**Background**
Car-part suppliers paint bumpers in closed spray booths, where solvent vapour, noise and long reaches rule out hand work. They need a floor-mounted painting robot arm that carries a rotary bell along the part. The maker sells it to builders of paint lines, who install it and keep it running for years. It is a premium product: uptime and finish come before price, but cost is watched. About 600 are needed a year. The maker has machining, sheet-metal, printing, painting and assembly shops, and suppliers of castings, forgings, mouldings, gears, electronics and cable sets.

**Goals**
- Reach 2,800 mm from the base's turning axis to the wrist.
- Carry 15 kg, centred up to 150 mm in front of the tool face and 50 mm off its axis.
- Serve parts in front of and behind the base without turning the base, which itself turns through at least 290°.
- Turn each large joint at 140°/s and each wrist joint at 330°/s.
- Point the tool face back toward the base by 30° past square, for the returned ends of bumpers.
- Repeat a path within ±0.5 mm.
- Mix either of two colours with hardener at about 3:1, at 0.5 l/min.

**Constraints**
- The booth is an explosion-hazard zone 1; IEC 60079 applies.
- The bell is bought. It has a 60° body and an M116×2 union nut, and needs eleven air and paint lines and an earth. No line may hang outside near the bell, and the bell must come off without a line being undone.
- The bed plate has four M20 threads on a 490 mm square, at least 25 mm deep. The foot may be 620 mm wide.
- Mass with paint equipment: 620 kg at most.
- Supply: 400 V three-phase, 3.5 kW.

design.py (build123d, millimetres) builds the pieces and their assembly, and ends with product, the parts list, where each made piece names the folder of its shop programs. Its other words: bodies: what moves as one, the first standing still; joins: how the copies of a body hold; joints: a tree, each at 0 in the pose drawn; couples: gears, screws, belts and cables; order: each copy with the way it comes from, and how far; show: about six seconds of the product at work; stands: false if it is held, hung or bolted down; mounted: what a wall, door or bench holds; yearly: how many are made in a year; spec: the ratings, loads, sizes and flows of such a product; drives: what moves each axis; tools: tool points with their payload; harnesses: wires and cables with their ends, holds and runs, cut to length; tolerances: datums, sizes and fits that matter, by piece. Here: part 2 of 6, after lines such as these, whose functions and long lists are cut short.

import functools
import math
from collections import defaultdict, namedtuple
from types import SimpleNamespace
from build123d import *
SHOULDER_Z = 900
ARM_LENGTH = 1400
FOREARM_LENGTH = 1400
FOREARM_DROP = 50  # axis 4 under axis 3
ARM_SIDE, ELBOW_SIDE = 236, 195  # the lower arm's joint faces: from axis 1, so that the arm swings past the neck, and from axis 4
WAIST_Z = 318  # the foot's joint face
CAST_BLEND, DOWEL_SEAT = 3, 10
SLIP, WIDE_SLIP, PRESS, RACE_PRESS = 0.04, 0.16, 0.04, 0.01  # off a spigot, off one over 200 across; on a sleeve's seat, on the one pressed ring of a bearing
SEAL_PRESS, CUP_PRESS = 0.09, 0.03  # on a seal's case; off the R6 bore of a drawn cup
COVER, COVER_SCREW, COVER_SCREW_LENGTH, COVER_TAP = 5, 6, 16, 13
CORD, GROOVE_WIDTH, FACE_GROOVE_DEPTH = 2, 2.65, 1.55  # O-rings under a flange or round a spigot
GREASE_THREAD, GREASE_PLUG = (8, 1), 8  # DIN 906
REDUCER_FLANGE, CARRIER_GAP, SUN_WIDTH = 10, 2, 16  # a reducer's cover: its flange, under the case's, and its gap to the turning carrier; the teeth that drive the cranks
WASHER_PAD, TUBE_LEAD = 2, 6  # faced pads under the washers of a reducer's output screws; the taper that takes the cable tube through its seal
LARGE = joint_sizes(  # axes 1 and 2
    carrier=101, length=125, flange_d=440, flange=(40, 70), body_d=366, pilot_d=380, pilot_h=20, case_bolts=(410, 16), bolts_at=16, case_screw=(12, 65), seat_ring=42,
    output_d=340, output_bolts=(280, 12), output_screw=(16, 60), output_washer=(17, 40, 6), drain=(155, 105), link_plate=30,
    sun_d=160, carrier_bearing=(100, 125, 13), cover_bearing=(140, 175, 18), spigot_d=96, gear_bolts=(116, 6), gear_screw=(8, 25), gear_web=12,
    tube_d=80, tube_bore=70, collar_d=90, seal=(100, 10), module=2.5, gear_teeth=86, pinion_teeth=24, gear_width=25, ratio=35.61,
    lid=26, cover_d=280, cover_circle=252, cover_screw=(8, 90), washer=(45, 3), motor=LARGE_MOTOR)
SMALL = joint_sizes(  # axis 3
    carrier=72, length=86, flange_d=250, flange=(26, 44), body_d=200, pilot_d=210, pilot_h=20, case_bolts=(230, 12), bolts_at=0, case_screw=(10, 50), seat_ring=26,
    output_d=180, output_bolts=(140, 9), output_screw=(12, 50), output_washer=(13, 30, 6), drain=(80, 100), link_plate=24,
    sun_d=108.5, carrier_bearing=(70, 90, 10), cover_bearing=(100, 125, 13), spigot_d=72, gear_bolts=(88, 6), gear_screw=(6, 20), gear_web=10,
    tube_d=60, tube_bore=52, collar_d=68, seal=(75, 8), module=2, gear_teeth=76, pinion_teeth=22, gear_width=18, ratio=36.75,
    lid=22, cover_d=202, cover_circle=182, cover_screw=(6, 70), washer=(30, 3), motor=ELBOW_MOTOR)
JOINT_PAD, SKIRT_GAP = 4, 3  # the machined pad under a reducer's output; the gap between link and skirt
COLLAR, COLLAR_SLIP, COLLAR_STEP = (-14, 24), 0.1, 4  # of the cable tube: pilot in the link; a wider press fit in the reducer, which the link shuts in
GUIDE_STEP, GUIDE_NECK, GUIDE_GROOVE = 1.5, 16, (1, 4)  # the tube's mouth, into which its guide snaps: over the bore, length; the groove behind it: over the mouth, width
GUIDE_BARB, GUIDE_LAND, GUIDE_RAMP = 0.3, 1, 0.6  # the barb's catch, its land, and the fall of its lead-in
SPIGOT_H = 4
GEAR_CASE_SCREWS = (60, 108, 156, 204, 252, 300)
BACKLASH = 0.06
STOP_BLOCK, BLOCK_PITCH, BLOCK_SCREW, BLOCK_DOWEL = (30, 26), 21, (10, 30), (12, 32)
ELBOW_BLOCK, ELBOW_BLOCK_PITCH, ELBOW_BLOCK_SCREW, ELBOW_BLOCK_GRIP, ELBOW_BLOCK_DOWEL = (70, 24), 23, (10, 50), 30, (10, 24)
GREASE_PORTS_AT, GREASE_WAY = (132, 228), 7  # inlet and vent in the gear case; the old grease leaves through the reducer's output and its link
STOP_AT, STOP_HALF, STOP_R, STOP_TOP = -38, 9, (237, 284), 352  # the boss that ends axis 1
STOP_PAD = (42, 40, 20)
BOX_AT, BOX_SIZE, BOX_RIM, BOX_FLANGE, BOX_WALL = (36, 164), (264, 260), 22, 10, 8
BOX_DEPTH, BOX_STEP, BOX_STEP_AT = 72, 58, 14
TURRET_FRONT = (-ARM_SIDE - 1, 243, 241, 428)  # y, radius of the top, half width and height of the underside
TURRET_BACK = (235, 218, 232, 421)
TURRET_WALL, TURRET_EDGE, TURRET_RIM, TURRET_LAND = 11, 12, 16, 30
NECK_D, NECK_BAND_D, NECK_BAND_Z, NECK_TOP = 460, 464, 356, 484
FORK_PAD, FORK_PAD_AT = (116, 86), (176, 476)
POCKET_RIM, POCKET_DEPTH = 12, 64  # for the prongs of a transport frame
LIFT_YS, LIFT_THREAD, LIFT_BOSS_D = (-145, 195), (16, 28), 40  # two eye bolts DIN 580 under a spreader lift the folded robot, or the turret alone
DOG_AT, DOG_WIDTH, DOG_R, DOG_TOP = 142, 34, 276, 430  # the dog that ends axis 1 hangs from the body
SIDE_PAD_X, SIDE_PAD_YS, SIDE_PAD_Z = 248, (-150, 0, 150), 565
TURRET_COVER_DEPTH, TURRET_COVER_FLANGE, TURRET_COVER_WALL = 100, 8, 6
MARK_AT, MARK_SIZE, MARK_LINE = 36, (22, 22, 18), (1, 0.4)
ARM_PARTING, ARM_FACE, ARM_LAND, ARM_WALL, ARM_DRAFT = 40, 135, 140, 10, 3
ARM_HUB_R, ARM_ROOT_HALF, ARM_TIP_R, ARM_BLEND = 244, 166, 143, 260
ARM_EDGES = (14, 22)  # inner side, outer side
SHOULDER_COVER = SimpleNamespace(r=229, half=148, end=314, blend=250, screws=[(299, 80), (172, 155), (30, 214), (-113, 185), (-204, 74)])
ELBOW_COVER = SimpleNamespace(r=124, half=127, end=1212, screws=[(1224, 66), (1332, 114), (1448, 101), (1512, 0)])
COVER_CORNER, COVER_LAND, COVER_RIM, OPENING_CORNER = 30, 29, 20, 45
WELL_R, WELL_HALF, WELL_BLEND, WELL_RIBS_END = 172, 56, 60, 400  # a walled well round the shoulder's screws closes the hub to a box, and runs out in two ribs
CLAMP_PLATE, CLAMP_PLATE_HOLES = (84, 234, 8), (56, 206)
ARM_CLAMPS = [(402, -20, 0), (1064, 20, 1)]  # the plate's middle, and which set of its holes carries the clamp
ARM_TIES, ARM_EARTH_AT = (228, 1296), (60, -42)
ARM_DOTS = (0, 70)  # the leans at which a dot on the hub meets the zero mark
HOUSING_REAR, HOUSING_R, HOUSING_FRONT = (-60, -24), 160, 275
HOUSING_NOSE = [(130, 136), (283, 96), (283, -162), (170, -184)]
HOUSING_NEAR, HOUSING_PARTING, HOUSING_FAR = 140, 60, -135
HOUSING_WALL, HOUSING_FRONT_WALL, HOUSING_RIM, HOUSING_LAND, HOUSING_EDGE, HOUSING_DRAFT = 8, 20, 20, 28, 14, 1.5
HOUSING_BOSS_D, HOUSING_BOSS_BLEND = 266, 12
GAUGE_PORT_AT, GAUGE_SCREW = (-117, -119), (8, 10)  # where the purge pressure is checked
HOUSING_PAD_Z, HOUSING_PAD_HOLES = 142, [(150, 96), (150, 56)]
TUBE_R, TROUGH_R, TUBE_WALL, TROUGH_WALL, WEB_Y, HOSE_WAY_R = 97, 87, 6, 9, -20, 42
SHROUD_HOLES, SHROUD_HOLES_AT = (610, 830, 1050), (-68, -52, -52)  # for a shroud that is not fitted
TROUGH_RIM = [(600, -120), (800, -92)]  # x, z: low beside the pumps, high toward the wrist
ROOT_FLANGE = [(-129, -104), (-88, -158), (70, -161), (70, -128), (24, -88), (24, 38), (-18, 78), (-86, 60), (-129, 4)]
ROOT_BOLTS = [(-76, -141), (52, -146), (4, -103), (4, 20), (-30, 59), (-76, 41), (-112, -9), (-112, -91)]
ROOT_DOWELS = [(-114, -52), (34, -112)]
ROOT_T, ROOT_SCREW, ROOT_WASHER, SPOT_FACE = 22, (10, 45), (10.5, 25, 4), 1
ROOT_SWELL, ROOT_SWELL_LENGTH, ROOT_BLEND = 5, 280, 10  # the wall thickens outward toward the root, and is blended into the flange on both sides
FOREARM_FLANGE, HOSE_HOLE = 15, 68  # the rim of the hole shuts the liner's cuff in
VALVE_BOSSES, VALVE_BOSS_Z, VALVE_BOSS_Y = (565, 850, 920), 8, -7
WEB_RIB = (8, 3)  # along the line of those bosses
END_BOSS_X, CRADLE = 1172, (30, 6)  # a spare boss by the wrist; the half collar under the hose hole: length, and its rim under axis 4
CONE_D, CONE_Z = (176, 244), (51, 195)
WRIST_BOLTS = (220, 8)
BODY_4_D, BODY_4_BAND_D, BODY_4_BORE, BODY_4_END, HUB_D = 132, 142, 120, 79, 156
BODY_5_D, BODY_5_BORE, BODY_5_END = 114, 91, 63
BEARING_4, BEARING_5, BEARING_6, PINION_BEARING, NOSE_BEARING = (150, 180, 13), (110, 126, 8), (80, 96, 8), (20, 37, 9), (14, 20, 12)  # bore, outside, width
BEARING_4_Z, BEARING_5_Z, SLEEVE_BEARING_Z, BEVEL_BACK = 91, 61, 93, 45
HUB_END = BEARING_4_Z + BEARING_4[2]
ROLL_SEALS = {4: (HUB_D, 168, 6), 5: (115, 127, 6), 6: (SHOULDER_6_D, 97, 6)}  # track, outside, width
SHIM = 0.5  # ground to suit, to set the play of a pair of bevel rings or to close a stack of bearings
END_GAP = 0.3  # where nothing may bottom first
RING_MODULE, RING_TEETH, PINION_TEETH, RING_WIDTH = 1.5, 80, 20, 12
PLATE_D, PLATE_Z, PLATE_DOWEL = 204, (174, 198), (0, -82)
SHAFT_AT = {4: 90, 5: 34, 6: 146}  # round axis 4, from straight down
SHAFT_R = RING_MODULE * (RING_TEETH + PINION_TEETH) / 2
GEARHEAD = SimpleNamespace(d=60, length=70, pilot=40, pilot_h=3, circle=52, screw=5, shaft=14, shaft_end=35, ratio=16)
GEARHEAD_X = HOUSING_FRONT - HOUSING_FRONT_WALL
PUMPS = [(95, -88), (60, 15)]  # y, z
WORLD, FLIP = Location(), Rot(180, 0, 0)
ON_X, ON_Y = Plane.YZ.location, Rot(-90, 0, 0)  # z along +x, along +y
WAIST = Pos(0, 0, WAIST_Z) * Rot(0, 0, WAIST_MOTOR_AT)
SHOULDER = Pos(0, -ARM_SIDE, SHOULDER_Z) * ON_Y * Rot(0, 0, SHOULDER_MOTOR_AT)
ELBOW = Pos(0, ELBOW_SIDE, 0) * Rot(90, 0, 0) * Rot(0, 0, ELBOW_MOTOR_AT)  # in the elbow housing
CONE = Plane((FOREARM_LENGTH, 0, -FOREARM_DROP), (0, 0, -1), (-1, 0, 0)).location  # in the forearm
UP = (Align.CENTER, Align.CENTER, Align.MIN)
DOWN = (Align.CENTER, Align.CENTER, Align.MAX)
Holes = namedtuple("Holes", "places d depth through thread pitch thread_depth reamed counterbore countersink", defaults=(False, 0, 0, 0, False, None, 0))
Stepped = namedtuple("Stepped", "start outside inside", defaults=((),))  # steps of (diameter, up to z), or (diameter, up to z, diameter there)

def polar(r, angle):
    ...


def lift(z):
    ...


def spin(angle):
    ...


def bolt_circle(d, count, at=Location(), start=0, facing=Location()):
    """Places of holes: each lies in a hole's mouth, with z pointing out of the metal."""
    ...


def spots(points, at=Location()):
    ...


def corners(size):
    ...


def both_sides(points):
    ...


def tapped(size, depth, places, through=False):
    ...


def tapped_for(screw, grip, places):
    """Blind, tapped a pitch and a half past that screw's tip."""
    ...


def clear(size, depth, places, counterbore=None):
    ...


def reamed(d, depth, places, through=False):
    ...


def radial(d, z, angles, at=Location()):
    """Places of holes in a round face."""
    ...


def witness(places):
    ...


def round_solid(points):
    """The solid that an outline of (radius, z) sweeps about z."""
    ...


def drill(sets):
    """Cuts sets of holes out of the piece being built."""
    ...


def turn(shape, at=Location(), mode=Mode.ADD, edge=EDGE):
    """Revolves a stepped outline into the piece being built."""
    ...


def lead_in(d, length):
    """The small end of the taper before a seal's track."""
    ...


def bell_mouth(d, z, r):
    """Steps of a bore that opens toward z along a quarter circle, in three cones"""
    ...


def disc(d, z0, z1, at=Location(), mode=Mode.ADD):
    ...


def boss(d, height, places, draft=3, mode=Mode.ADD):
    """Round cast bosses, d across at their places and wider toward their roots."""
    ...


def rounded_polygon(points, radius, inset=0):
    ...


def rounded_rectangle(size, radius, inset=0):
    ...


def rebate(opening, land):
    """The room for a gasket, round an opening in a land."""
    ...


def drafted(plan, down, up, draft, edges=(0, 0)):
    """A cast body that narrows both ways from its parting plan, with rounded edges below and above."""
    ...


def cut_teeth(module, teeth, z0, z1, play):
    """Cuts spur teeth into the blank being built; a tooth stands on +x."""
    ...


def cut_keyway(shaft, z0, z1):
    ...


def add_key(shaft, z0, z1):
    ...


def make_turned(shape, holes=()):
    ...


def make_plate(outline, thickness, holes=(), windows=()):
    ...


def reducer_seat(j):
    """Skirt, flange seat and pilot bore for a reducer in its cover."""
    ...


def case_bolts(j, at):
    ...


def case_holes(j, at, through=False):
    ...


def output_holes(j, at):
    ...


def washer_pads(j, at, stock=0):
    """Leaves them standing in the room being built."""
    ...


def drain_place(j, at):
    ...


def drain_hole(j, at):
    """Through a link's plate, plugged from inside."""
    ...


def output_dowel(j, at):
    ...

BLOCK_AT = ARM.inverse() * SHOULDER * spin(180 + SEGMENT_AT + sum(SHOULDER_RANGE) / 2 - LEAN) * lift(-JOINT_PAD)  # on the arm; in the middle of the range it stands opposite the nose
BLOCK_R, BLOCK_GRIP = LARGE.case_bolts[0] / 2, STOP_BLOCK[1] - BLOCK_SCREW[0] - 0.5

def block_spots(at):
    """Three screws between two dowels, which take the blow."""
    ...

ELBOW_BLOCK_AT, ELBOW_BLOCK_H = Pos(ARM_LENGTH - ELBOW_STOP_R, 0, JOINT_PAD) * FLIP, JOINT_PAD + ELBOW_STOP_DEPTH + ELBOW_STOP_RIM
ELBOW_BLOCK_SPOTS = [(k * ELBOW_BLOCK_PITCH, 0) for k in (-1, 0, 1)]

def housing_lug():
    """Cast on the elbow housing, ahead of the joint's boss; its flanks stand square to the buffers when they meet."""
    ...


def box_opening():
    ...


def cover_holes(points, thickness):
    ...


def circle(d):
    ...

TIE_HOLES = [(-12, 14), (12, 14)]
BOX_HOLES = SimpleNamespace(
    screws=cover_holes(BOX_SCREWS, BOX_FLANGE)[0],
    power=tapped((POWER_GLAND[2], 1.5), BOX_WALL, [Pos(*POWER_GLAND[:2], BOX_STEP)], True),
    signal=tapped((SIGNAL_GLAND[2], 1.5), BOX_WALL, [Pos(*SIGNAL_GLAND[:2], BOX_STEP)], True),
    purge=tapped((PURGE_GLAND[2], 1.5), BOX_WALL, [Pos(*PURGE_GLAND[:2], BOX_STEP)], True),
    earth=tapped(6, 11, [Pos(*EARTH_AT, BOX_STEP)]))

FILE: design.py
def box_hood(wall=0, below=0):
    """The stepped hood of the connector box, or with a wall the room in it."""
    with BuildPart() as hood:
        add(drafted(rounded_rectangle(BOX_SIZE, 18 - wall, BOX_RIM - 5 + wall), 0, BOX_DEPTH - wall + below, 2, (0, 11 - wall)).moved(lift(-below)))
        with BuildSketch(Plane.YZ):
            edge, low = BOX_STEP_AT + wall, BOX_STEP - wall
            Polygon((-BOX_SIZE[1], low), (edge, low), (edge + 6, low + 20), (-BOX_SIZE[1], low + 20), align=None)
        extrude(amount=BOX_SIZE[0], both=True, mode=Mode.SUBTRACT)
    return hood.part


def flanged(flange, hood):
    with BuildPart() as skin:
        add(flange)
        add(hood)
        fillet(skin.edges(Select.NEW), CAST_BLEND)
    return skin.part


def box_skin(stock=0):
    return flanged(drafted(rounded_rectangle(BOX_SIZE, 8), stock, BOX_FLANGE, 2), box_hood())


def box_room():
    with BuildPart() as room:
        add(box_hood(BOX_WALL, 4))
        boss(18, 12, [place * lift(-18) * FLIP for place in BOX_HOLES.earth.places], 10, Mode.SUBTRACT)
    return room.part


def make_connector_box():
    with BuildPart() as box:
        add(box_skin())
        add([box_room(), rebate(box_opening(), FLIP)], mode=Mode.SUBTRACT)
        drill(vars(BOX_HOLES).values())
    return box.part


# ---------------------------------------------------------------- Turret

BACK = Pos(0, TURRET_BACK[0], 0) * Rot(90, 0, 0) * Rot(0, 180, 0)  # the motor cover's land: y up, z outward


def tombstone(row, inset=0, corner=14):
    """The turret's section: a round top about axis 2 over two sides that lean out."""
    _, r, half, low = row
    r, half, low = r - inset, half - inset, low + inset
    lean = math.degrees(math.acos(r / math.hypot(half, SHOULDER_Z - low)) - math.atan2(SHOULDER_Z - low, half))
    x, z = polar(r, lean)
    with BuildSketch(mode=Mode.PRIVATE) as section:
        with BuildLine():
            Polyline((-x, SHOULDER_Z + z), (-half, low), (half, low), (x, SHOULDER_Z + z))
            ThreePointArc((x, SHOULDER_Z + z), (0, SHOULDER_Z + r), (-x, SHOULDER_Z + z))
        make_face()
        fillet(section.vertices().group_by(Axis.Y)[0], corner)
    return section.sketch.face()


def turret_section(y, inset=0):
    t = (y - TURRET_FRONT[0]) / (TURRET_BACK[0] - TURRET_FRONT[0])
    return tombstone([a + t * (b - a) for a, b in zip(TURRET_FRONT, TURRET_BACK)], inset, 20 - inset).moved(Pos(0, y, 0) * Rot(90, 0, 0))


def turret_cover_screws(inset=14):
    _, r, half, low = TURRET_BACK
    side = [(60, low + inset), (half - 40, low + inset), *((half - inset + (r - half) * t, low + (SHOULDER_Z - low) * t) for t in (0.3, 0.6, 0.9))]
    side += [(x, SHOULDER_Z + z) for x, z in (polar(r - inset, a) for a in (28, 69))]
    return [*side, *((-x, z) for x, z in side)]


SIDE_PADS = [Pos(SIDE_PAD_X, y, SIDE_PAD_Z) * ON_X for y in SIDE_PAD_YS]
FORK_PADS = [Pos(side * FORK_PAD_AT[0], TURRET_FRONT[0], FORK_PAD_AT[1]) * Rot(90, 0, 0) for side in (1, -1)]
MARK = Pos(0, TURRET_FRONT[0] + 26, SHOULDER_Z) * Rot(0, -MARK_AT, 0) * Pos(TURRET_FRONT[1] + 3, 0, 0) * ON_X
TURRET_TAPER = (TURRET_FRONT[1] - TURRET_BACK[1]) / (TURRET_BACK[0] - TURRET_FRONT[0])
LIFT_PADS = [Pos(0, y, SHOULDER_Z + round(TURRET_FRONT[1] - TURRET_TAPER * (y - TURRET_FRONT[0])) + 2) for y in LIFT_YS]
TURRET_HOLES = SimpleNamespace(
    waist=case_holes(LARGE, WAIST),
    shoulder=case_holes(LARGE, SHOULDER),
    cover=tapped(COVER_SCREW, COVER_TAP, spots(turret_cover_screws(), BACK)),
    bracket=tapped(6, 12, SIDE_PADS),
    lifting=tapped(*LIFT_THREAD, LIFT_PADS),
    zero=witness(radial(NECK_BAND_D, STOP_TOP, [STOP_AT])),
    mark=tapped(4, 9, [MARK]))


def neck_recess(wall=0):
    """Between the fork pads the front face ends higher, and the neck shows under it."""
    plan = rounded_rectangle((2 * FORK_PAD_AT[0] - FORK_PAD[0], 2 * (NECK_TOP - WAIST_Z)), 6 + wall, -wall)
    return Solid.extrude(plan, (0, 0, ARM_SIDE / 2)).moved(Pos(0, TURRET_FRONT[0] - 1, WAIST_Z) * ON_Y)


@functools.cache
def turret_skin(stock=0):
    with BuildPart() as skin:
        loft([turret_section(TURRET_FRONT[0]), turret_section(TURRET_BACK[0] + stock)], ruled=True)
        fillet(skin.faces().sort_by(Axis.Y)[0].edges(), TURRET_EDGE)
        skirt = WAIST_Z - JOINT_PAD + SKIRT_GAP
        add(neck_recess(), mode=Mode.SUBTRACT)
        turn(Stepped(skirt, [(NECK_BAND_D, NECK_BAND_Z), (NECK_BAND_D, NECK_BAND_Z + 4, NECK_D), (NECK_D, NECK_TOP + TURRET_WALL)]), edge=0)
        fillet(skin.edges(Select.NEW), CAST_BLEND)
        with Locations(spin(DOG_AT) * Pos(DOG_R - 30, 0, skirt + 2)):
            Box(60, DOG_WIDTH, DOG_TOP - skirt - 2, align=UP)
        boss(20, 26, SIDE_PADS)
        boss(LIFT_BOSS_D, 8, LIFT_PADS)
        boss(MARK_SIZE[0], 8, [MARK])
    return skin.part


def fork_pockets(wall=0):
    return [drafted(rounded_rectangle(FORK_PAD, 6 + wall, POCKET_RIM - wall), POCKET_DEPTH + wall + 1, 0, 1.5, (3 + wall, 0)).moved(pad * lift(1)) for pad in FORK_PADS]


def turret_opening():
    return tombstone(TURRET_BACK, TURRET_LAND)


@functools.cache
def turret_room():
    seat = LARGE.seat_z + LARGE.seat_ring
    with BuildPart() as room:
        loft([turret_section(y, TURRET_WALL) for y in (TURRET_FRONT[0] + TURRET_WALL + 3, TURRET_BACK[0] - TURRET_RIM - 4)], ruled=True)
        add(neck_recess(TURRET_WALL) - Solid.make_cylinder(NECK_D / 2 - TURRET_WALL, SHOULDER_Z), mode=Mode.SUBTRACT)
        boss(20, 14, [SIDE_PADS[0] * lift(-22) * FLIP], 10, Mode.SUBTRACT)
        boss(LIFT_BOSS_D - 10, 40, [LIFT_PADS[1] * lift(-46) * FLIP], 8, Mode.SUBTRACT)
        add(fork_pockets(TURRET_WALL), mode=Mode.SUBTRACT)
        extrude(turret_opening().moved(BACK * lift(-TURRET_RIM - 8)), TURRET_RIM + 20, dir=(0, 1, 0))
        for joint in (WAIST, SHOULDER):
            disc(NECK_BAND_D + 4, -20, seat, joint, Mode.SUBTRACT)
    return room.part.solids().sort_by(SortBy.VOLUME)[-1]


def make_turret():
    with BuildPart() as turret:
        add(turret_skin())
        add([turret_room(), *fork_pockets(), rebate(turret_opening(), BACK)], mode=Mode.SUBTRACT)
        for joint in (WAIST, SHOULDER):
            turn(reducer_seat(LARGE), joint, Mode.SUBTRACT, 0)
        drill(vars(TURRET_HOLES).values())
    return turret.part


def turret_dome(wall=0, below=0):
    plan = tombstone(TURRET_BACK, TURRET_LAND - TURRET_COVER_WALL + wall, 60 - wall)
    return drafted(plan, 0, TURRET_COVER_DEPTH - wall + below, 4, (0, 40 - wall)).moved(lift(-below))


TURRET_COVER_HOLES = cover_holes(turret_cover_screws(), TURRET_COVER_FLANGE)


def turret_cover_skin(stock=0):
    return flanged(drafted(tombstone(TURRET_BACK, 2, 18), stock, TURRET_COVER_FLANGE, 3), turret_dome())


def make_turret_cover():
    with BuildPart() as cover:
        add(turret_cover_skin())
        add(turret_dome(TURRET_COVER_WALL, 4), mode=Mode.SUBTRACT)
        drill(TURRET_COVER_HOLES)
    return cover.part


MARK_HOLES = [clear(4, MARK_SIZE[2], [lift(MARK_SIZE[2])], (8, 5))]


def make_zero_mark():
    """Its line meets the dot on the lower arm's hub when the arm stands upright."""
    with BuildPart() as mark:
        add(make_plate(rounded_rectangle(MARK_SIZE, 2), MARK_SIZE[2], MARK_HOLES))
        with Locations(lift(MARK_SIZE[2])):
            Box(MARK_SIZE[0], *MARK_LINE, align=DOWN, mode=Mode.SUBTRACT)
    return mark.part


# ---------------------------------------------------------------- Lower arm

ARM_JOINTS = [(LARGE, FLIP), (SMALL, Pos(ARM_LENGTH, 0) * FLIP)]
CLAMP_PLATES = [Pos(x, y, ARM_LAND) for x, y, _ in ARM_CLAMPS]
ARM_TIE_FEET = [Pos(x, 24, SMALL.link_plate) for x in ARM_TIES]
ARM_MARK_Z = JOINT_PAD + ARM_EDGES[0] + 4
ARM_MARK_DRAFT = (ARM_PARTING - ARM_MARK_Z) * math.tan(math.radians(ARM_DRAFT))
ARM_HOLES = SimpleNamespace(
    shoulder=output_holes(*ARM_JOINTS[0]),
    elbow=output_holes(*ARM_JOINTS[1]),
    shoulder_dowel=output_dowel(*ARM_JOINTS[0]),
    elbow_dowel=output_dowel(*ARM_JOINTS[1]),
    stop=tapped_for(BLOCK_SCREW, BLOCK_GRIP, block_spots(BLOCK_AT)[1:-1]),
    stop_dowels=reamed(BLOCK_DOWEL[0], BLOCK_DOWEL[1] / 2, block_spots(BLOCK_AT)[::4]),
    elbow_stop=tapped_for(ELBOW_BLOCK_SCREW, ELBOW_BLOCK_GRIP, spots(ELBOW_BLOCK_SPOTS[::2], ELBOW_BLOCK_AT)),
    elbow_stop_dowel=reamed(ELBOW_BLOCK_DOWEL[0], ELBOW_BLOCK_DOWEL[1] / 2, [ELBOW_BLOCK_AT]),
    shoulder_drain=drain_hole(*ARM_JOINTS[0]),
    elbow_drain=drain_hole(*ARM_JOINTS[1]),
    zero=witness([*radial(2 * (ARM_HUB_R - ARM_MARK_DRAFT), ARM_MARK_Z, [MARK_AT - 90 - lean for lean in ARM_DOTS]), *radial(2 * (ARM_TIP_R - ARM_MARK_DRAFT), ARM_MARK_Z, [0], Pos(ARM_LENGTH, 0))]),
    earth=tapped(6, 11, [Pos(*ARM_EARTH_AT, LARGE.link_plate)]),
    shoulder_cover=tapped(COVER_SCREW, COVER_TAP, spots(both_sides(SHOULDER_COVER.screws), lift(ARM_LAND))),
    elbow_cover=tapped(COVER_SCREW, COVER_TAP, spots(both_sides(ELBOW_COVER.screws), lift(ARM_LAND))),
    plates=tapped(6, 12, [place for plate in CLAMP_PLATES for place in spots(corners(CLAMP_PLATE_HOLES), plate)]),
    ties=tapped(6, 11, [place for foot in ARM_TIE_FEET for place in spots(TIE_HOLES, foot)]))


def arm_plan(inset=0):
    hub, root, tip = ARM_HUB_R - inset, ARM_ROOT_HALF - inset, ARM_TIP_R - inset
    x, y = polar(tip, math.degrees(math.acos((root - tip) / ARM_LENGTH)))
    with BuildSketch(mode=Mode.PRIVATE) as plan:
        with BuildLine():
            Polyline((ARM_LENGTH + x, y), (x * root / tip, y * root / tip), (x * root / tip, -y * root / tip), (ARM_LENGTH + x, -y))
            ThreePointArc((ARM_LENGTH + x, -y), (ARM_LENGTH + tip, 0), (ARM_LENGTH + x, y))
        make_face()
        Circle(hub)
        fillet(plan.vertices().filter_by_position(Axis.X, 100, hub - 1), ARM_BLEND + inset)
    return plan.sketch.face()


def shoulder_cover_plan(inset=0):
    c = SHOULDER_COVER
    with BuildSketch(mode=Mode.PRIVATE) as plan:
        Circle(c.r - inset)
        Rectangle(c.end + 100, 2 * (c.half - inset), align=(Align.MIN, Align.CENTER))
        fillet(plan.vertices().filter_by_position(Axis.X, 100, c.r - inset - 1), c.blend + inset)
        with Locations((c.end - inset, 0)):
            Rectangle(200, 2 * c.r, align=(Align.MIN, Align.CENTER), mode=Mode.SUBTRACT)
        fillet(plan.vertices().group_by(Axis.X)[-1], max(COVER_CORNER - inset, 12))
    return plan.sketch.face()


def elbow_cover_plan(inset=0, corner=12):
    c = ELBOW_COVER
    r, half = c.r - inset, c.half - inset
    run = ARM_LENGTH - c.end - inset
    x, y = polar(r, 180 - math.degrees(math.atan2(half, run) + math.acos(r / math.hypot(half, run))))
    with BuildSketch(mode=Mode.PRIVATE) as plan:
        with BuildLine():
            Polyline((ARM_LENGTH + x, y), (c.end + inset, half), (c.end + inset, -half), (ARM_LENGTH + x, -y))
            ThreePointArc((ARM_LENGTH + x, -y), (ARM_LENGTH + r, 0), (ARM_LENGTH + x, y))
        make_face()
        fillet(plan.vertices().group_by(Axis.X)[0], max(COVER_CORNER - inset, corner))
    return plan.sketch.face()


def well_plan(end, wall=0):
    with BuildSketch(mode=Mode.PRIVATE) as plan:
        Circle(WELL_R + wall)
        Rectangle(end, 2 * (WELL_HALF + wall), align=(Align.MIN, Align.CENTER))
        fillet(plan.vertices().filter_by_position(Axis.X, 100, WELL_R + wall - 1), WELL_BLEND - wall)
        fillet(plan.vertices().group_by(Axis.X)[-1], OPENING_CORNER)
    return plan.sketch.face()


@functools.cache
def well_wall():
    """Its ribs end in a half round, so that they fade into floor and face."""
    low, high, past = JOINT_PAD + ARM_WALL, ARM_FACE - ARM_WALL, WELL_RIBS_END + 2 * WELL_HALF
    with BuildPart() as wall:
        extrude(well_plan(past, ARM_WALL), ARM_FACE, dir=(0, 0, 1))
        add(drafted(well_plan(past), ARM_FACE - LARGE.link_plate, 0, 0, (CAST_BLEND, 0)).moved(lift(ARM_FACE)), mode=Mode.SUBTRACT)
        Box(past, 2 * WELL_HALF, ARM_FACE, align=(Align.MIN, Align.CENTER, Align.MIN), mode=Mode.SUBTRACT)
        split(bisect_by=Plane.YZ.offset(WELL_RIBS_END), keep=Keep.BOTTOM)
        disc(high - low + 2, -WELL_R, WELL_R, Pos(WELL_RIBS_END, 0, (low + high) / 2) * ON_Y, Mode.SUBTRACT)
    return wall.part


@functools.cache
def arm_skin(stock=0):
    with BuildPart() as skin:
        add(drafted(arm_plan(), ARM_PARTING - JOINT_PAD, ARM_FACE - ARM_PARTING, ARM_DRAFT, ARM_EDGES).moved(lift(ARM_PARTING)))
        for plan in (shoulder_cover_plan, elbow_cover_plan):
            loft([plan(-2).moved(lift(ARM_LAND - COVER_RIM + 2)), plan(-1).moved(lift(ARM_LAND + stock))], ruled=True)
        for j, at in ARM_JOINTS:
            boss(j.output_d + 4 - stock / 3, JOINT_PAD + 2 + stock, [at * lift(stock)], 10)
        boss(16, 12, ARM_HOLES.plates.places)
    return skin.part


@functools.cache
def arm_room(stock=0):
    floor = JOINT_PAD + ARM_WALL
    with BuildPart() as room:
        add(drafted(arm_plan(ARM_WALL), ARM_PARTING - floor, ARM_FACE - ARM_WALL - ARM_PARTING, ARM_DRAFT, (6, ARM_EDGES[1] - ARM_WALL)).moved(lift(ARM_PARTING)))
        for j, at in ARM_JOINTS:
            boss(j.output_d, j.link_plate - floor + 1, [at * FLIP * lift(j.link_plate)], 65, Mode.SUBTRACT)
            washer_pads(j, at, stock)
        boss(56, 12, [foot * Pos(0, TIE_HOLES[0][1]) for foot in ARM_TIE_FEET], 20, Mode.SUBTRACT)
        top = JOINT_PAD + BLOCK_SCREW[1] - BLOCK_GRIP + 14
        boss(STOP_BLOCK[0] + 6, top - floor + 1, [place * FLIP for place in block_spots(BLOCK_AT * lift(JOINT_PAD - top))], 10, Mode.SUBTRACT)
        top = ARM_HOLES.elbow_stop.depth + 6
        boss(ELBOW_BLOCK[1] + 2, top - ARM_WALL + 1, spots(ELBOW_BLOCK_SPOTS, ELBOW_BLOCK_AT * FLIP * lift(top)), 10, Mode.SUBTRACT)
        boss(12, 14, [place * lift(-21) * FLIP for place in ARM_HOLES.plates.places], 5, Mode.SUBTRACT)
        add(well_wall(), mode=Mode.SUBTRACT)
        for plan, opening in ((shoulder_cover_plan, well_plan(SHOULDER_COVER.end - COVER_LAND)), (elbow_cover_plan, elbow_cover_plan(COVER_LAND, OPENING_CORNER))):
            extrude(plan(-12).moved(lift(ARM_LAND - COVER_RIM)), COVER_RIM, dir=(0, 0, 1), mode=Mode.SUBTRACT)
            extrude(opening.moved(lift(ARM_LAND - COVER_RIM - 2)), COVER_RIM + 4, dir=(0, 0, 1))
            add(rebate(plan(COVER_LAND), lift(ARM_LAND)))
    return room.part


def make_lower_arm():
    """Too long to lie flat on a mill: its joint faces, pilots, washer pads and cover lands are finished by grinding"""
    with BuildPart() as arm:
        add(arm_skin())
        add(arm_room(), mode=Mode.SUBTRACT)
        for j, at in ARM_JOINTS:
            disc(j.collar_d, 1, -j.link_plate - 1, at, Mode.SUBTRACT)
        drill(vars(ARM_HOLES).values())
    return arm.part


def make_shoulder_cover():
    return make_plate(shoulder_cover_plan(), COVER, cover_holes(both_sides(SHOULDER_COVER.screws), COVER))


def make_elbow_cover():
    return make_plate(elbow_cover_plan(), COVER, cover_holes(both_sides(ELBOW_COVER.screws), COVER))


# ---------------------------------------------------------------- Elbow housing

FRONT = Pos(HOUSING_FRONT, 0, 0) * ON_X
PARTING = Pos(0, HOUSING_PARTING, 0) * Rot(90, 0, 0)  # z toward the far side
FAR = Pos(0, HOUSING_FAR, 0) * Rot(90, 0, 0)
SHAFTS = {axis: CONE * spin(angle) * Pos(SHAFT_R, 0) for axis, angle in SHAFT_AT.items()}
DRIVE_SPOTS = [*((shaft.position.Y, shaft.position.Z) for shaft in SHAFTS.values()), *PUMPS]
HOUSING_SCREWS = [(263, 85), (265, -34), (263, -150), (150, -170), (30, -170), (130, 121), (20, 122),
                  *((HOUSING_REAR[0] + x, HOUSING_REAR[1] + z) for x, z in (polar(HOUSING_R - 14, a) for a in (105, 155, 205, 255)))]
NOZZLE, NOZZLE_H = ELBOW * spin(-135) * Pos(SMALL.case_bolts[0] / 2 + 2, 0, SMALL.seat_z + SMALL.seat_ring), 34  # the purge air comes in here
HOUSING_HOLES = SimpleNamespace(
    case=case_holes(SMALL, ELBOW, True),
    cover=tapped(COVER_SCREW, COVER_TAP, spots(HOUSING_SCREWS, FAR)),
    root=tapped(ROOT_SCREW[0], HOUSING_FRONT_WALL + 2, spots(ROOT_BOLTS, FRONT), True),
    dowels=reamed(8, DOWEL_SEAT, spots(ROOT_DOWELS, FRONT)),
    gearheads=clear(GEARHEAD.screw, HOUSING_FRONT_WALL + 2, [p for at in spots(DRIVE_SPOTS, FRONT) for p in bolt_circle(GEARHEAD.circle, 4, at, 45)], (9.5, 8)),
    nozzle=tapped(8, 10, [NOZZLE]),
    gauge=tapped(GAUGE_SCREW[0], HOUSING_WALL + 2, [Pos(GAUGE_PORT_AT[0], HOUSING_NEAR, GAUGE_PORT_AT[1]) * ON_Y], True),
    zero=witness([Pos(0, ELBOW_SIDE - 6, HOUSING_BOSS_D / 2)]),
    bracket=tapped(6, 12, spots(HOUSING_PAD_HOLES, lift(HOUSING_PAD_Z))))


def housing_plan(inset=0, front=None):
    """The side view; front cuts its nose square."""
    x, z = HOUSING_REAR
    with BuildSketch(mode=Mode.PRIVATE) as plan:
        with BuildLine():
            Polyline((x, z - HOUSING_R), *HOUSING_NOSE[::-1], (x, z + HOUSING_R))
            ThreePointArc((x, z + HOUSING_R), (x - HOUSING_R, z), (x, z - HOUSING_R))
        make_face()
        if inset:
            offset(amount=-inset, kind=Kind.INTERSECTION)
        if front:
            with Locations((front, 0)):
                Rectangle(100, 4 * HOUSING_R, align=(Align.MIN, Align.CENTER), mode=Mode.SUBTRACT)
        fillet(plan.vertices().group_by(Axis.X)[-1], 6 if inset else HOUSING_EDGE + 4)
        fillet(plan.vertices().filter_by_position(Axis.X, 100, 200), 120 - inset)
    return plan.sketch.face()


def boss_blend():
    """Round the foot of the joint's boss, as far as the flat of the near face reaches."""
    r, z, blend = HOUSING_BOSS_D / 2, ELBOW_SIDE - HOUSING_NEAR, HOUSING_BOSS_BLEND
    with BuildPart() as ring:
        with BuildSketch(Plane.XZ):
            with BuildLine():
                Polyline((r, z - blend), (r, z + 1), (r + blend + 2, z + 1))
                RadiusArc((r + blend + 2, z + 1), (r, z - blend), -2 * blend)
            make_face()
        revolve()
    return ELBOW * ring.part & PARTING * Solid.extrude(housing_plan(HOUSING_EDGE + 3), (0, 0, -ELBOW_SIDE))


@functools.cache
def housing_skin(stock=0):
    with BuildPart() as skin:
        add(drafted(housing_plan(), HOUSING_NEAR - HOUSING_PARTING, HOUSING_PARTING - HOUSING_FAR + stock, HOUSING_DRAFT, (HOUSING_EDGE, 0)).moved(PARTING))
        boss(HOUSING_BOSS_D, ELBOW_SIDE - HOUSING_PARTING + stock, [ELBOW * lift(SKIRT_GAP - JOINT_PAD - stock) * FLIP], 1.1)
        add(boss_blend())
        add(housing_lug())
        fillet(skin.edges(Select.NEW), CAST_BLEND)
        boss(24, 18, HOUSING_HOLES.bracket.places)
    return skin.part


def housing_opening():
    return housing_plan(HOUSING_LAND, GEARHEAD_X - 5)


@functools.cache
def housing_room():
    with BuildPart() as room:
        depths = HOUSING_NEAR - HOUSING_PARTING - HOUSING_WALL - 2, HOUSING_PARTING - HOUSING_FAR - HOUSING_RIM
        add(drafted(housing_plan(HOUSING_WALL), *depths, HOUSING_DRAFT, (3, 0)).moved(PARTING))
        split(bisect_by=Plane.YZ.offset(GEARHEAD_X - 2), keep=Keep.BOTTOM)
        extrude(housing_opening().moved(FAR * lift(-HOUSING_RIM - 2)), HOUSING_RIM + 8, dir=(0, -1, 0))
        boss(SMALL.flange_d + 12, SMALL.seat_ring - HOUSING_WALL, [ELBOW * lift(SMALL.seat_z + SMALL.seat_ring)], 20, Mode.SUBTRACT)
    return room.part


def make_elbow_housing():
    with BuildPart() as housing:
        add(housing_skin())
        add([housing_room(), rebate(housing_opening(), FAR)], mode=Mode.SUBTRACT)
        split(bisect_by=Plane.YZ.offset(HOUSING_FRONT), keep=Keep.BOTTOM)
        turn(reducer_seat(SMALL), ELBOW, Mode.SUBTRACT, 0)
        for at in spots(DRIVE_SPOTS, FRONT):  # pilot and back face for each gearhead
            disc(GEARHEAD.pilot, 0, -HOUSING_FRONT_WALL, at, Mode.SUBTRACT)
            disc(GEARHEAD.d + 2, -HOUSING_FRONT_WALL, -HOUSING_FRONT_WALL - 3, at, Mode.SUBTRACT)
        drill(vars(HOUSING_HOLES).values())
    return housing.part

def make_housing_cover():
    return make_plate(housing_plan(6, HOUSING_FRONT - 2), COVER, cover_holes(HOUSING_SCREWS, COVER))


# ---------------------------------------------------------------- Forearm

FOREARM_END = FOREARM_LENGTH - CONE_Z[1]
TROUGH_X = (HOUSING_FRONT + ROOT_T, FOREARM_END - FOREARM_FLANGE)
AXIS_4 = Pos(0, 0, -FOREARM_DROP) * ON_X
VALVE_SEATS = [Pos(x, VALVE_BOSS_Y, VALVE_BOSS_Z) * ON_Y for x in VALVE_BOSSES]
END_BOSS = Pos(END_BOSS_X, VALVE_BOSS_Y, VALVE_BOSS_Z) * ON_Y
FOREARM_HOLES = SimpleNamespace(
    root=clear(ROOT_SCREW[0], ROOT_T + ROOT_BLEND, spots(ROOT_BOLTS, FRONT * lift(ROOT_T + ROOT_BLEND)), (ROOT_WASHER[1] + 1, ROOT_BLEND + SPOT_FACE)),
    dowels=reamed(8, DOWEL_SEAT + 0.5, [place * FLIP for place in spots(ROOT_DOWELS, FRONT)]),
    wrist=clear(6, FOREARM_FLANGE, bolt_circle(*WRIST_BOLTS, CONE * lift(CONE_Z[1]), 22.5, FLIP)),
    wrist_dowel=reamed(6, 7, [CONE * Pos(*PLATE_DOWEL, PLATE_Z[1]) * FLIP]),
    valves=tapped(6, 12, [*VALVE_SEATS, END_BOSS]),
    shroud=tapped(6, TROUGH_WALL + 1, [AXIS_4 * spin(a) * Pos(TROUGH_R, 0, x) * ON_X for x, a in zip(SHROUD_HOLES, SHROUD_HOLES_AT)], True))


def forearm_section(inset=0):
    """Round on both sides, wider on the closed one, with draft above and below; the parting lies at y = 0."""
    far, near = TUBE_R - inset, TROUGH_R - inset
    top = near - 1.5
    back = -math.sqrt(far ** 2 - top ** 2)
    with BuildSketch(mode=Mode.PRIVATE) as section:
        with BuildLine():
            ThreePointArc((0, near), (near - 1, 0), (0, -near))
            ThreePointArc((back, top), (-far, 0), (back, -top))
            Line((back, top), (0, near))
            Line((back, -top), (0, -near))
        make_face()
        fillet(section.vertices().group_by(Axis.X)[0], 30 - inset)
    return section.sketch.face()


@functools.cache
def forearm_skin(stock=0):
    with BuildPart() as skin:
        plain = forearm_section().moved(AXIS_4 * lift(TROUGH_X[0] + ROOT_SWELL_LENGTH))
        loft([forearm_section(-ROOT_SWELL).moved(AXIS_4 * lift(TROUGH_X[0])), plain], ruled=True)
        extrude(plain, TROUGH_X[1] - TROUGH_X[0] - ROOT_SWELL_LENGTH, dir=(1, 0, 0))
        disc(4 * TUBE_R, HOUSING_FRONT - stock, TROUGH_X[0], AXIS_4)
        fillet(skin.faces().filter_by(Axis.X).sort_by(Axis.X)[1].inner_wires()[0].edges(), ROOT_BLEND)
        extrude((circle(6 * TUBE_R) - rounded_polygon(ROOT_FLANGE, 12)).moved(FRONT * lift(-stock)), ROOT_T + ROOT_BLEND + stock, dir=(1, 0, 0), mode=Mode.SUBTRACT)
        disc(CONE_D[1], FOREARM_END - FOREARM_FLANGE, FOREARM_END + stock, AXIS_4)
        back = skin.edges().filter_by(GeomType.CIRCLE).filter_by_position(Axis.X, FOREARM_END - FOREARM_FLANGE - 1, FOREARM_END - FOREARM_FLANGE + 1)
        fillet(back, 4)
    return skin.part


@functools.cache
def forearm_trough():
    """The open side, in which hoses and paint equipment lie."""
    (start, end), out = TROUGH_X, TUBE_R + 2 * ROOT_BLEND
    with BuildPart() as trough:
        extrude(forearm_section(TROUGH_WALL).moved(AXIS_4 * lift(start)), end - start, dir=(1, 0, 0))
        with BuildSketch(Plane.XZ) as side:
            Polygon((start, TROUGH_RIM[0][1]), *TROUGH_RIM, (end, TROUGH_RIM[1][1]), (end, out - FOREARM_DROP), (start, out - FOREARM_DROP), align=None)
            fillet(side.vertices().filter_by_position(Axis.X, start + 1, end - 1), 600)
        extrude(amount=out, both=True)
        split(bisect_by=Plane.XZ.offset(-WEB_Y), keep=Keep.BOTTOM)
        disc(2 * HOSE_WAY_R, start, end, AXIS_4)
        disc(HOSE_HOLE, start, FOREARM_END + 10, AXIS_4)
        fillet(trough.faces().sort_by(Axis.X)[0].edges(), ROOT_BLEND)
        boss(24, VALVE_BOSS_Y - WEB_Y + 1, FOREARM_HOLES.valves.places, 5, Mode.SUBTRACT)
        collar = round_solid([(HOSE_WAY_R, end - CRADLE[0]), (HOSE_WAY_R + TUBE_WALL, end - CRADLE[0]), (HOSE_WAY_R + TUBE_WALL + 1, end), (HOSE_WAY_R, end)])
        add(collar.moved(AXIS_4).split(Plane.XY.offset(-FOREARM_DROP - CRADLE[1]), Keep.BOTTOM), mode=Mode.SUBTRACT)
        rib = drafted(rounded_rectangle((end - VALVE_BOSSES[0], WEB_RIB[0]), 3), 1, WEB_RIB[1], 10)
        add(rib.moved(Pos((end + VALVE_BOSSES[0]) / 2 + 4, WEB_Y, VALVE_BOSS_Z) * ON_Y), mode=Mode.SUBTRACT)
    return trough.part


@functools.cache
def forearm_tunnel(past=10):
    """The closed side, through which the three wrist shafts run"""
    with BuildPart() as tunnel:
        with BuildSketch(Plane(AXIS_4).offset(HOUSING_FRONT - past)) as section:
            add(forearm_section(TUBE_WALL))
            Circle(HOSE_WAY_R + TUBE_WALL, mode=Mode.SUBTRACT)
            with Locations((WEB_Y - TUBE_WALL, 0)):
                Rectangle(2 * TUBE_R, 2 * TUBE_R, align=(Align.MIN, Align.CENTER), mode=Mode.SUBTRACT)
            fillet(section.vertices().group_by(Axis.X)[-1], 6)
        extrude(amount=FOREARM_END - HOUSING_FRONT + 2 * past)
    return tunnel.part


def make_forearm():
    """No cutter reaches behind the root flange, so the washers' seats are cored and ground"""
    with BuildPart() as forearm:
        add(forearm_skin())
        add(forearm_trough(), mode=Mode.SUBTRACT)
        add(forearm_tunnel(), mode=Mode.SUBTRACT)
        disc(PLATE_D + WIDE_SLIP, CONE_Z[1] - 1, PLATE_Z[1], CONE, Mode.SUBTRACT)
        drill(vars(FOREARM_HOLES).values())
    return forearm.part


# ---------------------------------------------------------------- Main joints: made pieces, in the joint's frame


def guide_seat(j):
    """Steps of the cable tube's mouth: its bore, the groove for the guide's barb, and a chamfer into the tube."""
    mouth, catch = j.tube_bore + GUIDE_STEP, COLLAR[0] + GUIDE_NECK
    floor = catch + GUIDE_GROOVE[1]
    return [(mouth, catch), (mouth + GUIDE_GROOVE[0], floor), (mouth, floor + GUIDE_STEP / 2, j.tube_bore)]


def cable_tube(j):
    end = j.motor_z - 1
    return Stepped(COLLAR[0], [(j.collar_d - COLLAR_SLIP, 0.1), (j.collar_d + COLLAR_STEP + PRESS, COLLAR[1]), (j.tube_d, end - TUBE_LEAD), (j.tube_d, end, lead_in(j.tube_d, TUBE_LEAD))],
                   [*guide_seat(j), (j.tube_bore, end)])


def cable_guide(j):
    """It lines the link's bore, where the harness turns out of the cable tube, and hangs in the tube by a barb on its thin neck."""
    start, bore, ((mouth, catch), (_, floor), _) = -j.link_plate - 2, j.tube_bore - 2, guide_seat(j)
    barb, end = mouth + 2 * GUIDE_BARB, floor - END_GAP
    outside = [(j.collar_d - WIDE_SLIP, COLLAR[0]), (mouth - WIDE_SLIP, catch + END_GAP), (barb, catch + END_GAP + GUIDE_LAND), (barb, end, barb - 2 * GUIDE_RAMP)]
    return Stepped(start, outside, [*bell_mouth(bore, start, (j.collar_d - bore) / 2 - 2), (bore, end)])


def centre_gear(j):
    return Stepped(0, [(j.module * (j.gear_teeth + 2), j.gear_width)], [(j.spigot_d, j.gear_web), (j.module * (j.gear_teeth - 12), j.gear_width)])


def centre_gear_holes(j):
    return clear(j.gear_screw[0], j.gear_web, bolt_circle(*j.gear_bolts, lift(j.gear_web)))


def make_centre_gear(j):
    with BuildPart() as gear:
        turn(centre_gear(j))
        cut_teeth(j.module, j.gear_teeth, -1, j.gear_width + 1, BACKLASH * j.module)
        drill([centre_gear_holes(j)])
    return gear.part


def motor_pinion(j):
    return Stepped(0, [(j.module * (j.pinion_teeth + 2), j.gear_width + 2), (j.module * (j.pinion_teeth - 4), j.pinion_length)], [(j.motor.shaft, j.pinion_length)])


def make_motor_pinion(j):
    with BuildPart() as pinion:
        turn(motor_pinion(j))
        cut_teeth(j.module, j.pinion_teeth, -1, j.gear_width + 3, BACKLASH * j.module)
        cut_keyway(j.motor.shaft, 0, j.pinion_length)
    return pinion.part


def reducer_cover(j):
    """It closes the reducer's open back, and carries the gear case and the centre gear's outer bearing; the case screws clamp its flange."""
    end, (_, seat, width) = j.length + SPIGOT_H, j.cover_bearing
    return Stepped(j.flange[1], [(j.flange_d, j.seat_z), (j.pilot_d - WIDE_SLIP, j.seat_z + j.pilot_h), (j.pilot_d - 1, j.length), (j.chamber_d - WIDE_SLIP, end)],
                   [(j.body_d + 2 * GROOVE_WIDTH, j.flange[1] + FACE_GROOVE_DEPTH), (j.body_d, j.sun_z[1]), (seat, j.sun_z[1] + width + END_GAP), (seat - 10, end)])


def cover_tolerances(j):
    """Its two bores set the bearings of the sun sleeve in line."""
    bore, seat = [0, j.body_d / 2, j.seat_z], [0, j.cover_bearing[1] / 2, j.sun_z[1] + j.cover_bearing[2] / 2]
    return {"datums": [[0, j.flange_d / 2 - 2, j.flange[1]], bore], "features": [{"at": bore, "size": "H7"}, {"at": seat, "size": "H7", "position": 0.04}]}


def reducer_cover_holes(j):
    return [clear(j.case_screw[0], REDUCER_FLANGE, case_bolts(j, lift(j.flange[1]))),
            tapped(j.cover_screw[0], j.length - j.sun_z[1], [spin(a) * Pos(j.cover_circle / 2, 0, j.length) for a in GEAR_CASE_SCREWS], True)]


def tie_foot(j):
    """Where a tie bracket stands on a gear case."""
    return Pos(0, 2 - j.seal[0] / 2, j.motor_z) * spin(180)


def gear_case_holes(j):
    m = j.motor
    motor = tapped_for((m.screw, m.screw_length), m.flange, bolt_circle(m.circle, 4, Pos(j.centres, 0, j.motor_z), 45))
    return SimpleNamespace(
        case=clear(j.cover_screw[0], j.motor_z - j.length, [spin(a) * Pos(j.cover_circle / 2, 0, j.motor_z) for a in GEAR_CASE_SCREWS]),
        motor=motor._replace(depth=motor.thread_depth + 3),
        tie=tapped(6, 10, spots(TIE_HOLES, tie_foot(j))),
        grease=tapped(GREASE_THREAD, GREASE_PLUG + 2, [spin(a) * Pos(j.chamber_d / 2 - 14, 0, j.motor_z) for a in GREASE_PORTS_AT])._replace(depth=j.lid + 1))


def motor_flange(m, grow=0):
    with BuildSketch(mode=Mode.PRIVATE) as plan:
        Rectangle(m.square + grow, m.square + grow)
        Circle((m.corner + grow) / 2, mode=Mode.INTERSECT)
    return plan.sketch.face()


def gear_case_blank(j, stock=0):
    """As cast: a lid with the motor's pad, and a wall round gear and pinion."""
    top, height = lift(j.motor_z + stock), j.motor_z - j.length + 2 * stock
    with BuildPart() as blank:
        add(drafted(circle(j.cover_d), height, 0, 1.5).moved(top))
        add(drafted(circle(j.lobe_d + 22), height, 0, 1.5).moved(top * Pos(j.centres, 0)))
        add(drafted(rounded_rectangle((j.motor.square,) * 2, j.motor.square / 7), j.lid + stock, 0, 1.5).moved(top * Pos(j.centres, 0)))
        boss(j.chamber_d - 3 * stock, j.lid_z - j.length + stock + 1, [lift(j.lid_z)], 1.5, Mode.SUBTRACT) if stock else disc(j.chamber_d, 0, j.lid_z, mode=Mode.SUBTRACT)
    return blank.part


def make_gear_case(j):
    """With the reducer and its cover it holds the joint's grease, closed by three O-rings, the shaft seals of tube and motor, and two plugs."""
    motor = Pos(j.centres, 0)
    with BuildPart() as case:
        add(gear_case_blank(j))
        disc(j.lobe_d, j.length + 5, j.motor_z, motor, Mode.SUBTRACT)
        disc(j.motor.pilot, j.motor_z - j.motor.pilot_h - 1, j.motor_z, motor, Mode.SUBTRACT)
        disc(j.seal[0], j.seal_z, j.motor_z, mode=Mode.SUBTRACT)
        disc(j.tube_d + 4, j.length, j.motor_z, mode=Mode.SUBTRACT)
        disc(j.chamber_d + 2 * GROOVE_WIDTH, j.length, j.length + FACE_GROOVE_DEPTH, mode=Mode.SUBTRACT)
        disc(j.motor.pilot + 2 * GROOVE_WIDTH, j.motor_z - FACE_GROOVE_DEPTH, j.motor_z, motor, Mode.SUBTRACT)
        drill(vars(gear_case_holes(j)).values())
    return case.part


# ---------------------------------------------------------------- Main joints: bought units


def reducer_holes(j):
    return SimpleNamespace(
        flange=clear(j.case_screw[0], j.flange[1] - j.flange[0], case_bolts(j, lift(j.flange[0]))),
        output=tapped(j.output_screw[0], j.output_screw[1] - j.output_grip + 4, bolt_circle(*j.output_bolts, facing=FLIP)),
        dowel=reamed(10, 12, [place * FLIP for place in output_dowel(j, Location()).places]),
        gear=tapped(j.gear_screw[0], j.gear_screw[1] - j.gear_web + 3, bolt_circle(*j.gear_bolts, lift(j.gear_z))))


def make_reducer_case(j):
    """The outer ring; both faces inside it turn with the output."""
    end = j.carrier - 6
    return make_turned(Stepped(6, [(j.body_d, j.flange[0]), (j.flange_d, j.flange[1]), (j.body_d - SLIP, end)], [(j.output_d + 0.1, end)]), [reducer_holes(j).flange])


def make_reducer_carrier(j):
    holes, (_, seat, width), sun = reducer_holes(j), j.carrier_bearing, j.sun_z[0]
    bore = [(j.collar_d + COLLAR_STEP, COLLAR[1]), (j.tube_d + 2, sun - width - 2), (seat - 8, sun - width), (seat, sun - 1), (j.sun_d + 2, j.carrier)]
    return make_turned(Stepped(0, [(j.output_d, j.carrier)], bore), [holes.output, holes.dowel, Holes([drain_place(j, WORLD) * FLIP], GREASE_WAY, j.carrier, True)])


def make_reducer_input(j):
    """The sun sleeve, which comes loose with the reducer; a ball bearing is pressed on at each side of its teeth."""
    end, (near, _, width), far = j.gear_z + SPIGOT_H, j.carrier_bearing, j.cover_bearing[0]
    outside = [(near + RACE_PRESS, j.sun_z[0]), (near + 7, j.sun_z[0] + 1), (j.sun_d, j.sun_z[1] - 1), (far + 7, j.sun_z[1]), (far + RACE_PRESS, j.gear_z), (j.spigot_d - SLIP, end)]
    return make_turned(Stepped(j.sun_z[0] - width, outside, [(j.tube_d + 3, end)]), [reducer_holes(j).gear])


def motor_sockets(m):
    """Mouths of the power and the encoder socket; the motor lies behind its flange face at z = 0."""
    if not m.socket:
        return [Pos(-12, y, -m.length) * FLIP for y in (-11, 11)]
    return [spin(angle) * Pos(m.square / 2 + 20, 0, 100 - m.length) * FLIP for angle in (12, -12)]


def rotor_span(m):
    return -m.length * 0.7, -m.flange - 6


def make_motor_stator(m):
    with BuildPart() as motor:
        extrude(motor_flange(m), -m.flange)
        turn(Stepped(-m.length, [(m.square - 8, 50 - m.length), (m.square - 2, -m.flange)]), edge=2)
        disc(m.pilot - SLIP, 0, m.pilot_h - 0.5)
        for mouth, d in zip(motor_sockets(m), (m.socket, 15) if m.socket else ()):
            disc(d, -24, 0, mouth)
            with Locations(mouth * Pos(-8, 0, -30)):
                Box(d + 18, d + 2, 28)
        disc(m.rotor + 1, rotor_span(m)[0] - 0.1, rotor_span(m)[1] + 0.1, mode=Mode.SUBTRACT)
        disc(m.shaft + 6.1, rotor_span(m)[1], m.pilot_h, mode=Mode.SUBTRACT)
        drill([clear(m.screw, m.flange - 1, bolt_circle(m.circle, 4, start=45))])
    return motor.part


def rotor_holes(m):
    return [tapped(m.end_screw, 19, [lift(m.shaft_end)])] if m.end_screw else []


def make_motor_rotor(m):
    with BuildPart() as rotor:
        turn(Stepped(rotor_span(m)[0], [(m.rotor, rotor_span(m)[1]), (m.shaft + 6, m.pilot_h), (m.shaft - 0.02, m.shaft_end)]))
        add_key(m.shaft, m.pilot_h + 3, m.shaft_end - 2)
        drill(rotor_holes(m))
    return rotor.part


def make_ring(bore, outside, width):
    with BuildPart() as ring:
        turn(Stepped(0, [(outside, width)], [(bore, width)]), edge=0.3)
    return ring.part


def raceway(bore, outside, width, play=0):
    """Steps of the inner ring's outside, with the groove in which the rolling elements hold it both ways."""
    land, groove = (bore + share * (outside - bore) + 2 * play for share in (0.4, 0.22))
    return [(land, 0.3 * width + play), (groove, 0.7 * width - play), (land, width)]


def make_inner_ring(bore, outside, width):
    with BuildPart() as ring:
        turn(Stepped(0, raceway(bore, outside, width), [(bore, width)]), edge=0.3)
    return ring.part


def make_outer_ring(bore, outside, width):
    """With its rolling elements and seals, which stand back from the faces."""
    (*race, (last, _)), land = raceway(bore, outside, width, 0.02), bore + 0.62 * (outside - bore)
    with BuildPart() as ring:
        turn(Stepped(0, [(outside, width)], [(land, 0.6), *race, (last, width - 0.6), (land, width)]), edge=0.3)
    return ring.part


def make_shaft_seal(shaft, outside, width):
    """Its open side, at z = 0, faces the grease."""
    return make_turned(Stepped(0, [(outside + SEAL_PRESS, width)], [(outside - 6, width - 4), (shaft, width - 2), (shaft + 2, width)]))


STOP_PAD_FLOOR = 6


def make_stop_pad():
    return make_plate(rounded_rectangle(STOP_PAD, 4), STOP_PAD[2], [clear(8, STOP_PAD[2], [lift(STOP_PAD[2])], (15, STOP_PAD[2] - STOP_PAD_FLOOR))])


# ---------------------------------------------------------------- Wrist

RING_TIP_D, PINION_TIP_D = RING_MODULE * (RING_TEETH + 2), RING_MODULE * (PINION_TEETH + 2)
RELIEF, NUT_RELIEF, RING_PITCH = 3.5, 2.15, 1.5  # the clamp rings' threads go in with thread lock
ClampRing = namedtuple("ClampRing", "bearing start end thread bore")
CLAMP_RING_4 = ClampRing(BEARING_4, HUB_END, HUB_END + 12, 184, 170)
# The rings of rolls 5 and 6 screw over their bodies' mouths, so that a hook spanner (DIN 1810 B) takes them from outside; two set screws lock each
CapRing = namedtuple("CapRing", "bearing seal d start face end thread")
CAP_RINGS = {5: CapRing(BEARING_5, ROLL_SEALS[5], BODY_4_BAND_D, BEARING_5_Z, BEARING_5_Z + BEARING_5[2], BODY_4_END, 135),
             6: CapRing(BEARING_6, ROLL_SEALS[6], BODY_5_D, BEVEL_BACK - 1.4, BEVEL_BACK + BEARING_6[2], BODY_5_END, 105)}
SPANNER_HOLE, LOCK_SCREW = (6, 4), (4, 3)
CONE_SEAL_Z, TRACK_4_Z, TRACK_LEAD = 62, 54, 2


def ring_seat(ring):
    """The bore behind a bearing: relief and thread for its clamp ring."""
    return [(ring.thread + 0.5, ring.start + RELIEF), (ring.thread, ring.end)]


def clamp_ring(ring):
    return Stepped(ring.start, [(ring.bearing[1] - 0.5, ring.start + RELIEF), (ring.thread, ring.end)], [(ring.bore, ring.end)])


def spanner_holes(ring):
    return [Holes(bolt_circle((ring.bore + ring.thread - RING_PITCH) / 2, 4, lift(ring.end)), 4, 4)]


def cap_ring(ring):
    track, seat, width = ring.seal
    return Stepped(ring.start, [(ring.d, ring.end)], [(ring.thread, ring.face - NUT_RELIEF), (ring.thread + 0.5, ring.face), (ring.bearing[1] - 6, ring.face + 1),
                                                      (track + 1, ring.end - width), (seat, ring.end)])


def cap_ring_holes(ring):
    return [Holes(radial(ring.d, (ring.face + ring.end) / 2, (45, 135, 225, 315)), *SPANNER_HOLE),
            tapped(LOCK_SCREW[0], (ring.d - ring.thread + RING_PITCH) / 2, radial(ring.d, ring.face - 5, (90, 270)), True)]


TRACKS = {4: Stepped(TRACK_4_Z, [(HUB_D, BEARING_4_Z - TRACK_LEAD), (HUB_D, BEARING_4_Z, lead_in(HUB_D, TRACK_LEAD))], [(BEARING_4[0] - PRESS, BEARING_4_Z)]),
          5: Stepped(CAP_RINGS[5].face, [(lead_in(ROLL_SEALS[5][0], TRACK_LEAD), CAP_RINGS[5].face + TRACK_LEAD, ROLL_SEALS[5][0]), (ROLL_SEALS[5][0], BODY_4_END - 1)],
                     [(BEARING_5[0] - PRESS, BODY_4_END - 1)])}
TRACK_EDGE = 0.2


def make_seal_track(axis):
    """A hardened sleeve, shrunk on the soft casting; it is also the shoulder of the bearing's inner ring"""
    with BuildPart() as track:
        turn(TRACKS[axis], edge=TRACK_EDGE)
    return track.part


def make_shim(bore, seat):
    return make_plate(circle(seat - 0.2), SHIM, windows=[circle(bore)])
